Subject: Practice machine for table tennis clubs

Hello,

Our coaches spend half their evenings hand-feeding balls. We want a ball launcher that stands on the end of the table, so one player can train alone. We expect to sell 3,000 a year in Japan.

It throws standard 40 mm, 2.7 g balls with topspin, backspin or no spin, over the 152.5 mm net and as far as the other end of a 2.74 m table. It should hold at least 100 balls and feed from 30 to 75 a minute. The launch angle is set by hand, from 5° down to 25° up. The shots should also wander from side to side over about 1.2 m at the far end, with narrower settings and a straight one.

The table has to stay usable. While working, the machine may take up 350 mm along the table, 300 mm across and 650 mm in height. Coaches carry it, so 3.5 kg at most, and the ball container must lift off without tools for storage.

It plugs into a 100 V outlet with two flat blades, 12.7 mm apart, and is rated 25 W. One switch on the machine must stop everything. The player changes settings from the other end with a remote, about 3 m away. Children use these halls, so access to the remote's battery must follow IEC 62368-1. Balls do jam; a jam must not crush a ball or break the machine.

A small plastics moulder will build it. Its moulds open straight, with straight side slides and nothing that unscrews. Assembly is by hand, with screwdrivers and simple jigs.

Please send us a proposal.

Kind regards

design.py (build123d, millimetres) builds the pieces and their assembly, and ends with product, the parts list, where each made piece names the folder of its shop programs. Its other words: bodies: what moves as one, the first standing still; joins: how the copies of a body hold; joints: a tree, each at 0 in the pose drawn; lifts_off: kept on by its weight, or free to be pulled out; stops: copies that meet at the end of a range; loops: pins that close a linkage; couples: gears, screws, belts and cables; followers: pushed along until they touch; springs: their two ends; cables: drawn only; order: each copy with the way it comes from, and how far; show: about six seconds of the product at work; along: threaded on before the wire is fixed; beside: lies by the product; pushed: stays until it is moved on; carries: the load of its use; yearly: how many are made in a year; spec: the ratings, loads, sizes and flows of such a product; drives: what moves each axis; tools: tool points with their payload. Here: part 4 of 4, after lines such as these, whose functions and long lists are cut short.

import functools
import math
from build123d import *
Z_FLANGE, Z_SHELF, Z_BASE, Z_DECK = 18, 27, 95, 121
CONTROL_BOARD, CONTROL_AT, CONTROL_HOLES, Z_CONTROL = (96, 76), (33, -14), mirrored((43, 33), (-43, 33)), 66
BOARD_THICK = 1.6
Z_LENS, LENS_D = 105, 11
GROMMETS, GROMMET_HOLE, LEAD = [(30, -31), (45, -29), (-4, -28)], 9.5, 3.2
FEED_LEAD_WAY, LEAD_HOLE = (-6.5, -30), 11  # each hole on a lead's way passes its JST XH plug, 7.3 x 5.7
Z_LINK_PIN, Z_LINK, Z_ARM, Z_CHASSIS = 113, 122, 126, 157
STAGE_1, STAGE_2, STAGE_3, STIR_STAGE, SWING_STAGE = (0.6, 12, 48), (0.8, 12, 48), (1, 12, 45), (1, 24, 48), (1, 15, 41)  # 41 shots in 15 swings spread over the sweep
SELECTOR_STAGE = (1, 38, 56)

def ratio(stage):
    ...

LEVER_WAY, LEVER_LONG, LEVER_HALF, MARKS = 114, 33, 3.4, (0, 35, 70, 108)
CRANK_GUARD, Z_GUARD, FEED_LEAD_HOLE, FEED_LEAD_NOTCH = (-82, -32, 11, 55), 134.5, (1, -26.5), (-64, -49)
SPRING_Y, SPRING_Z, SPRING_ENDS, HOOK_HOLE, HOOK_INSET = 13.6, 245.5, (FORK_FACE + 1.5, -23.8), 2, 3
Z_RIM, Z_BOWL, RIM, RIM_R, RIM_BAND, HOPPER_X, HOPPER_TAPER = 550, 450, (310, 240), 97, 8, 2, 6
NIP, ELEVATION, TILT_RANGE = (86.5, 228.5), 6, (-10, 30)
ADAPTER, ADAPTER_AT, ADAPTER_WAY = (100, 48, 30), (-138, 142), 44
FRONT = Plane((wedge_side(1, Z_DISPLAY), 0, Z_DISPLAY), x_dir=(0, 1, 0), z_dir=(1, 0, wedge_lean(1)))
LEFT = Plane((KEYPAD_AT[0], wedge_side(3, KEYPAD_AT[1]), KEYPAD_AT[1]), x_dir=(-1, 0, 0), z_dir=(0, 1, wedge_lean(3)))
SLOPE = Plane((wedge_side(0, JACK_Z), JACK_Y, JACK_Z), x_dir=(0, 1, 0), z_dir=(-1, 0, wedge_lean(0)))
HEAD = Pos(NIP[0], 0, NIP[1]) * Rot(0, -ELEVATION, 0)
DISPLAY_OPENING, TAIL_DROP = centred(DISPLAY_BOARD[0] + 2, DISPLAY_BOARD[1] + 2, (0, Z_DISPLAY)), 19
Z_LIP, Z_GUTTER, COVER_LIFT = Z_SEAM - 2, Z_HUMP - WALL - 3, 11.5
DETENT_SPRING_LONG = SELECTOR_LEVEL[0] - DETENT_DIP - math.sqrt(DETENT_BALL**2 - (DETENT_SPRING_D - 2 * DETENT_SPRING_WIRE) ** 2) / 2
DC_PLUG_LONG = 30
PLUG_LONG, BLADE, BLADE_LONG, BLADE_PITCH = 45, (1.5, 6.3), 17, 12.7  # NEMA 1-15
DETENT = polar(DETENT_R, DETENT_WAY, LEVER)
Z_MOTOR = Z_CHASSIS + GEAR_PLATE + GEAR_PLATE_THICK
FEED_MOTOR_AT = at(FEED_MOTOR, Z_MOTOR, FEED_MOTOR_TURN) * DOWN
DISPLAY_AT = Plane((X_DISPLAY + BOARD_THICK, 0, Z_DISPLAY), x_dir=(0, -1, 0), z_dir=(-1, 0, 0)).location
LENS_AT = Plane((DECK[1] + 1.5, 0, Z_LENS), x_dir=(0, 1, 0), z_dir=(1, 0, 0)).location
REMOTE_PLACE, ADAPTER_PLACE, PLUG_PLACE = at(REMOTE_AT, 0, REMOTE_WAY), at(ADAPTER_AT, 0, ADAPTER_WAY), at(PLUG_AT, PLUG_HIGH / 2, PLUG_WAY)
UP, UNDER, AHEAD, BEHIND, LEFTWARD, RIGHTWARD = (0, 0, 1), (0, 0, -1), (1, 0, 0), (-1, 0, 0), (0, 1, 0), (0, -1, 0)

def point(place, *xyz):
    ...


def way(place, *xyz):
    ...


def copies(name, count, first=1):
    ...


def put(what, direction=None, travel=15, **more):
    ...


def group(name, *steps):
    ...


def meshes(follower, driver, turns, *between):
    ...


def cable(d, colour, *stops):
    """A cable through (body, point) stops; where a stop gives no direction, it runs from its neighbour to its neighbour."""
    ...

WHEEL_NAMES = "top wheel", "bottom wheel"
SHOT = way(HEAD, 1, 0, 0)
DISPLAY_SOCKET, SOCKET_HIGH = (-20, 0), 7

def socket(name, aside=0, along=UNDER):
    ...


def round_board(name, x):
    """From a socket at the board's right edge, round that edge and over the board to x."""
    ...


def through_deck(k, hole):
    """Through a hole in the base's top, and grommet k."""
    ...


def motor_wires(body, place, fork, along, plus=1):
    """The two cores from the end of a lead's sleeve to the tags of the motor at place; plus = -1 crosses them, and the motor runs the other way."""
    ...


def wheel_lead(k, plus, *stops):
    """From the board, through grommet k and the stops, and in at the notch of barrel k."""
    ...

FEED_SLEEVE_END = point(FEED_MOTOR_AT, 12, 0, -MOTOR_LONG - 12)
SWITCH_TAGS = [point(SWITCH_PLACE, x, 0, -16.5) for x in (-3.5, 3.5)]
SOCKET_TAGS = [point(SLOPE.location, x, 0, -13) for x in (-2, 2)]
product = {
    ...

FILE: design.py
    "couples": [
        meshes("second gear", "feed", ratio(STAGE_3), "Second gear-1", "Crank gear-1"),
        meshes("first gear", "second gear", ratio(STAGE_2), "First gear-1", "Second gear-1"),
        meshes("feed rotor", "first gear", ratio(STAGE_1), "Motor pinion-1", "First gear-1"),
        meshes("stirrer", "feed", 1 / ratio(STIR_STAGE), "Stirrer gear-1", "Crank gear-1"),
        meshes("swing crank", "feed", 1 / ratio(SWING_STAGE), "Swing gear-1", "Crank gear-1"),
        meshes("slot disc", "selector", 1 / ratio(SELECTOR_STAGE), "Slot disc-1", "Lever gear-1"),
    ],
    "followers": [{"joint": "fork", "between": ["Feed fork-1", "Roller-1"], "toward": 1}, {"joint": "detent", "between": ["Detent ball-1", "Lever gear-1"], "toward": 1},
                  {"joint": "stirring rod.slide", "between": ["Stirrer clip-2", "Stirrer bush-1"], "toward": -1},
                  {"joint": "stirring rod.turn", "between": ["Stirring shaft-1", "Coupling pin-1"], "pushed": True}],
    "springs": [
        {"copy": "Fork spring-1", "from": ["fork", [SPRING_ENDS[0], SPRING_Y, SPRING_Z]], "to": ["turret", [SPRING_ENDS[1], SPRING_Y, SPRING_Z]]},
        {"copy": "Detent spring-1", "from": ["base", [*DETENT, Z_BASE]], "to": ["detent", [*DETENT, Z_BASE + DETENT_SPRING_LONG]]},
    ],
    "drives": [
        *[{"joint": name, "by": [f"Wheel motor-{k}", f"Wheel motor shaft-{k}"], "rated": 0.009, "peak": 0.04, "speed": 39000} for k, name in enumerate(WHEEL_NAMES, 1)],
        # The feed runs clockwise, so that the roller draws the fork back close to its rail. The controller is to stop it at 0.6 N m.
        {"joint": "feed", "by": ["Feed motor-1", "Feed motor shaft-1"], "rated": 0.35, "peak": 0.6, "speed": 510},
    ],
    "tools": [{"on": "Ball guide-1", "at": [NIP[0], 0, NIP[1]], "payload_kg": 0.003}],
    # Mains, 100 V: plug - cord - adapter.
    # 12 V rail, 5 A: adapter - DC plug - socket - rocker switch, which stops all three motors - control board J1 (JST VH, 10 A) - fuse F1 - polarity guard Q4.
    #   The motors have 2.8 ohm and 14.5 mN m/A. At their rated loads the rail gives 2.1 A, 25 W; with all three held at their peaks, 4.6 A.
    #   Each has a shunt, by which U2 limits its current and stops it in a jam, and a resettable fuse that trips on a stall whatever U2 does.
    #   U2 is also to cap the rail's whole current at 1.77 A, which is 25 W at the outlet.
    #   Top wheel motor, 0.75 A, 2.9 A peak: Q1, F2, J2, the lead through grommet 1.
    #   Bottom wheel motor, the same, with its cores crossed at the tags so that it runs the other way: Q2, F3, J3, the lead through grommet 2.
    #   Feed motor, 0.65 A, 1 A peak: Q3, F4, J4, the lead through grommet 3.
    # 5 V rail, 0.1 A: regulator U1 - controller U2; display board by J5, keypad by J6, infrared receiver by J7.
    # The remote runs on its own CR2032 cell. The firmware of its controller and of U2 is not written
    "cables": [
        cable(4, "black", ("base", point(PLUG_PLACE, PLUG_LONG, 0, 0), way(PLUG_PLACE, 1, 0, 0)), ("base", (-200, 34, 3)), ("base", (-188, 70, 3)),
              ("base", point(ADAPTER_PLACE, -ADAPTER[0] / 2 - 8, 0, ADAPTER[2] / 2), way(ADAPTER_PLACE, 1, 0, 0))),
        cable(3.5, "black", ("base", point(ADAPTER_PLACE, ADAPTER[0] / 2 + 8, 0, ADAPTER[2] / 2), way(ADAPTER_PLACE, 1, 0, 0)), ("base", (-70, 184, 12)),
              ("base", (-75, 135, 22)), ("base", (-106, 85, 56)), ("base", (-106, 50, 78)), ("base", point(SLOPE.location, 0, 0, DC_PLUG_LONG), way(SLOPE.location, 0, 0, -1))),
        cable(1.6, "red", ("base", SOCKET_TAGS[0], way(SLOPE.location, 0, 0, -1)), ("base", (-10, 48, 46)), ("base", SWITCH_TAGS[1], LEFTWARD)),
        cable(1.6, "red", ("base", SWITCH_TAGS[0], RIGHTWARD), ("base", (56, 34, 42)), socket("power", along=UP)),
        cable(1.6, "black", ("base", SOCKET_TAGS[1], way(SLOPE.location, 0, 0, -1)), ("base", (0, 34, 34)), ("base", (50, 22, 38)), socket("power", along=UP)),
        *[cable(1.2, colour, socket("display", y), ("base", (12, y - 8, 38)), ("base", (62, y + 6, 38)), ("base", point(DISPLAY_AT, DISPLAY_SOCKET[0], DISPLAY_SOCKET[1] + y, BOARD_THICK + SOCKET_HIGH), AHEAD))
          for colour, y in (("red", -4), ("grey", 0), ("black", 4))],
        cable(0.3, "grey", ("base", point(LEFT.location, 0, -TAIL_DROP, 0), RIGHTWARD), ("base", (34, 40, 36)), socket("keypad", along=UP)),  # a flat tail, by its thickness
        cable(2, "grey", *round_board("receiver", 20)[:3], ("base", (28, -56, Z_CONTROL + 5)), ("base", (52, -44, Z_CONTROL + 4)), ("base", (68, -29, Z_BASE - 6), UP), ("base", (76, -22, Z_LENS - 3)), ("base", point(LENS_AT, 0, 0, -8.6), AHEAD)),
        # The wheel leads bow back between deck and barrels: 181 and 152 long, where full tilt and swing span 157 and 126
        *wheel_lead(0, 1, ("base", (33, -31, 141)), ("base", (28, -7, 170)), ("head", (38, -36, 194)), ("head", (51, -46, 205)), ("head", (49, -60, 224)), ("head", (64, -73, 235))),
        *wheel_lead(1, -1, ("base", (38, -23, 145)), ("base", (39, -7, 175)), ("head", (53, -22, 188)), ("head", (53, -44, 196)), ("head", (66, -64, 212))),
        cable(LEAD, "black", *round_board("feed", 56)[:3], ("base", (30, -62, Z_CONTROL + 15)), ("base", (4, -44, Z_CONTROL + 12)), *through_deck(2, FEED_LEAD_WAY),
              ("turret", (*FEED_LEAD_HOLE, Z_CHASSIS - 2), UP), ("turret", (-6, -33, 176)), ("turret", (-26, -45, 170)), ("turret", (-52, -49, 170)),
              *[("turret", (*FEED_LEAD_NOTCH, z), UP) for z in (Z_MOTOR - 6, Z_MOTOR + 6)], ("turret", (-66, -46, 236)), ("turret", FEED_SLEEVE_END, BEHIND)),
        *motor_wires("turret", FEED_MOTOR_AT, FEED_SLEEVE_END, BEHIND),
    ],
    "order": [
        put("Base-1"),
        group("pedestal", put("Pedestal-1"), put("Spindle bush-1", UP), put("Spindle bush-2", UNDER)),
        put("@pedestal", UP, 25), put(copies("Pedestal screw", 3), UP),
        put("Detent spring-1", UP), put("Detent ball-1", UP), put("Slot disc-1", UP), put("Lever gear-1", UP),
        group("deck", put("Deck-1"), put("Receiver lens-1", AHEAD), put("Infrared receiver-1", BEHIND)),
        put("@deck", UP, 45), put(copies("Deck screw", 4), UNDER),
        put("Thrust washer-1", UP),
        group("crank shaft", put("Crank shaft-1"), put("Crank gear-1", UNDER, 25)),
        group("stirrer shaft", put("Stirrer shaft-1"), put("Stirrer gear-1", UNDER, 20)),
        group("swing shaft", put("Swing shaft-1"), put("Swing gear-1", UNDER, 30)),
        group("gear plate", put("Gear plate-1"), put(["Feed motor-1", "Feed motor shaft-1"], UP), put(copies("Feed motor screw, nylon patch", 2), UNDER), put("Motor pinion-1", UNDER)),
        group("link", put("Swing link-1"), put("Link pin-1", UP), put("Link bush-1", UP), put("Link eye bush-1", UP)),
        group("swing crank", put("Swing crank-1"), put("Crank pin-1", UNDER)),
        group("spindle", put("Spindle-1"), put("Spindle pin-1", AHEAD, 25)),
        group("feeder",
              put("Chassis-1"), put(copies("Shaft bush", 3) + copies("Gear pin", 2), UP), put(copies("Gear spacer", 2), UP, 40),
              put("@swing shaft", UP, 20), put("@stirrer shaft", UP), put("@crank shaft", UP, 20), put("Second gear-1", UP, 30), put("First gear-1", UP, 30),
              put("@gear plate", UP, 160), put(copies("Gear plate screw", 3), UP, 45),
              put("Feed crank-1", UP), put("Crank screw, nylon patch-1", UP), put(["Roller inner ring-1", "Roller-1"], UP), put("Roller screw-1", UP),
              put("Feeder tray-1", UNDER, 25), put(copies("Feeder screw", 4), UNDER), put("Cable tie-4", in_place="tied"),
              put("@spindle", UP, 90), put("Swing hub-1", UNDER, 90), put("Hub set screw, thread lock-1", RIGHTWARD),
              put("Swing arm-1", UNDER, 65), put(copies("Hub screw, thread lock", 3), UP, 35),
              *[put(copy, UNDER, 20) for copy in ("Clutch washer-2", "Clutch spring-2", "Clutch spring-1", "Clutch washer-1", "@swing crank", "Crank washer-1", "Clutch screw, thread lock-1")],
              put("@link", UNDER), put("Link clip-1", UNDER)),
        put("@feeder", UP, 60), put("Spindle clip-1", BEHIND),
        put("Link cover-1", LEFTWARD, 60), put(copies("Link cover screw", 2), UNDER, 40), put("Selector lever-1", UP), put("Lever screw-1", UP),
        put("Column foot-1", UP, 30), put("Spindle screw-1", UP), put("Ball retaining spring-1", UP), put("Retainer screw-1", UP),
        put("Feed fork-1", UP, 90), put("Keeper washer-1", UP), put("Keeper screw-1", UP), put("Fork spring-1", UP, 50),
        put("Column-1", UP, 100), put(copies("Column screw", 2), LEFTWARD), put(copies("Column screw", 2, 3), RIGHTWARD),
        group("round tray", put("Round tray-1"), put("Tray bush-1", UP)),
        put("@round tray", UP, 45), put(copies("Round tray screw", 2), UP), put("Separator disc-1", UP, 40),
        group("coupling", put("Coupling-1"), put("Coupling pin-1", AHEAD)),
        put("@coupling", UP), put("Coupling set screw, thread lock-1", BEHIND), put("Clear cover-1", UP, 35), put(copies("Clear cover screw", 3), UP, 25),
        *[put(copy, path=[[0, 0, COVER_LIFT], [0, side * 70, 0]]) for copy, side in (("Feeder cover-1", -1), ("Left feeder cover-1", 1))],
        put("Cover screw-1", LEFTWARD), put("Cover screw-2", RIGHTWARD),
        group("carrier",
              put("Motor carrier-1"),
              *[put([f"Wheel motor-{k}", f"Wheel motor shaft-{k}"], RIGHTWARD, 80) for k in (1, 2)], put(copies("Wheel motor screw, nylon patch", 4), LEFTWARD),
              put(copies("Wheel arbor", 2), LEFTWARD), put(copies("Cable tie", 2, 5), in_place="tied"),
              put(copies("Vent cap", 2), RIGHTWARD), put(copies("Cap screw", 6), RIGHTWARD)),
        *[group(name, put(f"Wheel hub-{k}"), put(f"Tyre-{k}", LEFTWARD, 20)) for k, name in enumerate(WHEEL_NAMES, 1)],
        group("head",
              put("Ball guide-1"), put("Pivot insert-1", LEFTWARD), put("Pivot insert-2", RIGHTWARD),
              put("Friction washer-1", LEFTWARD), put("Friction washer-2", RIGHTWARD),
              put("Ball stop spring-1", way(HEAD, 0, 0, 1), 30), put(copies("Ball stop screw", 2), way(HEAD, 0, 0, 1)),
              put("@carrier", SHOT, 50), put(copies("Carrier screw", 2), LEFTWARD),
              *[put(f"@{name}", LEFTWARD, 45) for name in WHEEL_NAMES], put(copies("Wheel washer", 2), LEFTWARD), put(copies("Wheel screw, thread lock", 2), LEFTWARD),
              put(copies("Wheel guard", 2), LEFTWARD, 40), put(copies("Guard screw", 6), RIGHTWARD)),
        put("@head", AHEAD, 40),
        *[put(copy, side) for k, side in ((1, LEFTWARD), (2, RIGHTWARD))
          for copy in (f"Tilt stop pin-{k}", f"Tilt washer-{k}", *copies("Disc spring", 2, 2 * k - 1), f"Tilt screw-{k}")],
        put("Left side plate-1", LEFTWARD), put("Right side plate-1", RIGHTWARD),
        put(copies("Cable tie", 3), in_place="tied"), put(copies("Grommet", 3), UP, 8),  # a tie goes on each lead, and down through the deck behind the plug
        group("display", put("Display board-1"), put(["LED display-1", "LED display segments-1"], AHEAD)),
        put("@display", AHEAD, 25), put(copies("Display screw", 2), AHEAD, 25), put("Display window-1", FRONT.z_dir),
        put("Keypad-1", LEFT.z_dir), put("Power switch-1", LEFT.z_dir, 20),
        put("Power socket-1", SLOPE.z_dir), put("Socket nut-1", -SLOPE.z_dir),
        put("Control board-1", UNDER, 60), put(copies("Board screw", 4), UNDER, 55),
        group("bottom", put("Bottom plate-1"), put(copies("Foot nut", 4), UP)),
        put("@bottom", UNDER, 30), put(copies("Bottom screw", 4), UNDER), put(copies("Foot", 4), UNDER),
        group("stirring shaft", put("Stirring shaft-1"), put("Stirring rod-1", BEHIND, 25), put("Rod set screw, thread lock-1", UP),
              put("Stirring finger-1", BEHIND), put("Stirring finger-2", AHEAD)),
        group("hopper", put("Bowl-1"), put("Stirrer bush-1", UP), put("Hopper wall-1", UP), put(copies("Hopper screw", 4), UNDER),
              put("@stirring shaft", UP, 70), put(copies("Stirrer clip", 2), AHEAD)),
        put("@hopper", UP, 30),
        put(["Adapter-1", "Mains plug-1", *copies("Plug blade", 2)], UP), put("DC plug-1", SLOPE.z_dir),
        group("remote board", put("Remote board-1"), put("Cell holder-1", UNDER)),
        group("cell drawer", put("Cell door-1"), put("Coin cell-1", UP)),
        group("remote", put("Remote case-1"), put("@remote board", UP), put("Key mat-1", UP), put("Remote face-1", UP),
              put("@cell drawer", way(REMOTE_PLACE, -1, 0, 0), 35)),
        put("@remote", UP),
    ],
    "show": [
        {"move": {"selector": -MARKS[-1], "tilt": 10}, "seconds": 1},
        {"move": {"top wheel": 3600, "bottom wheel": 2160}, "seconds": 0.8},
        {"move": {"feed": -1080, "top wheel": 18000, "bottom wheel": 10800}, "seconds": 4.2, "steady": True},
    ],
    "carries": [{"on": ["Bowl-1"], "newtons": 3.5}],  # 130 balls
    "beside": ["Adapter-1", "Mains plug-1", "Remote case-1"],
    "spec": {"size": [None, None, Z_RIM], "grams": 3000, "volts": 100, "watts": 25},
}
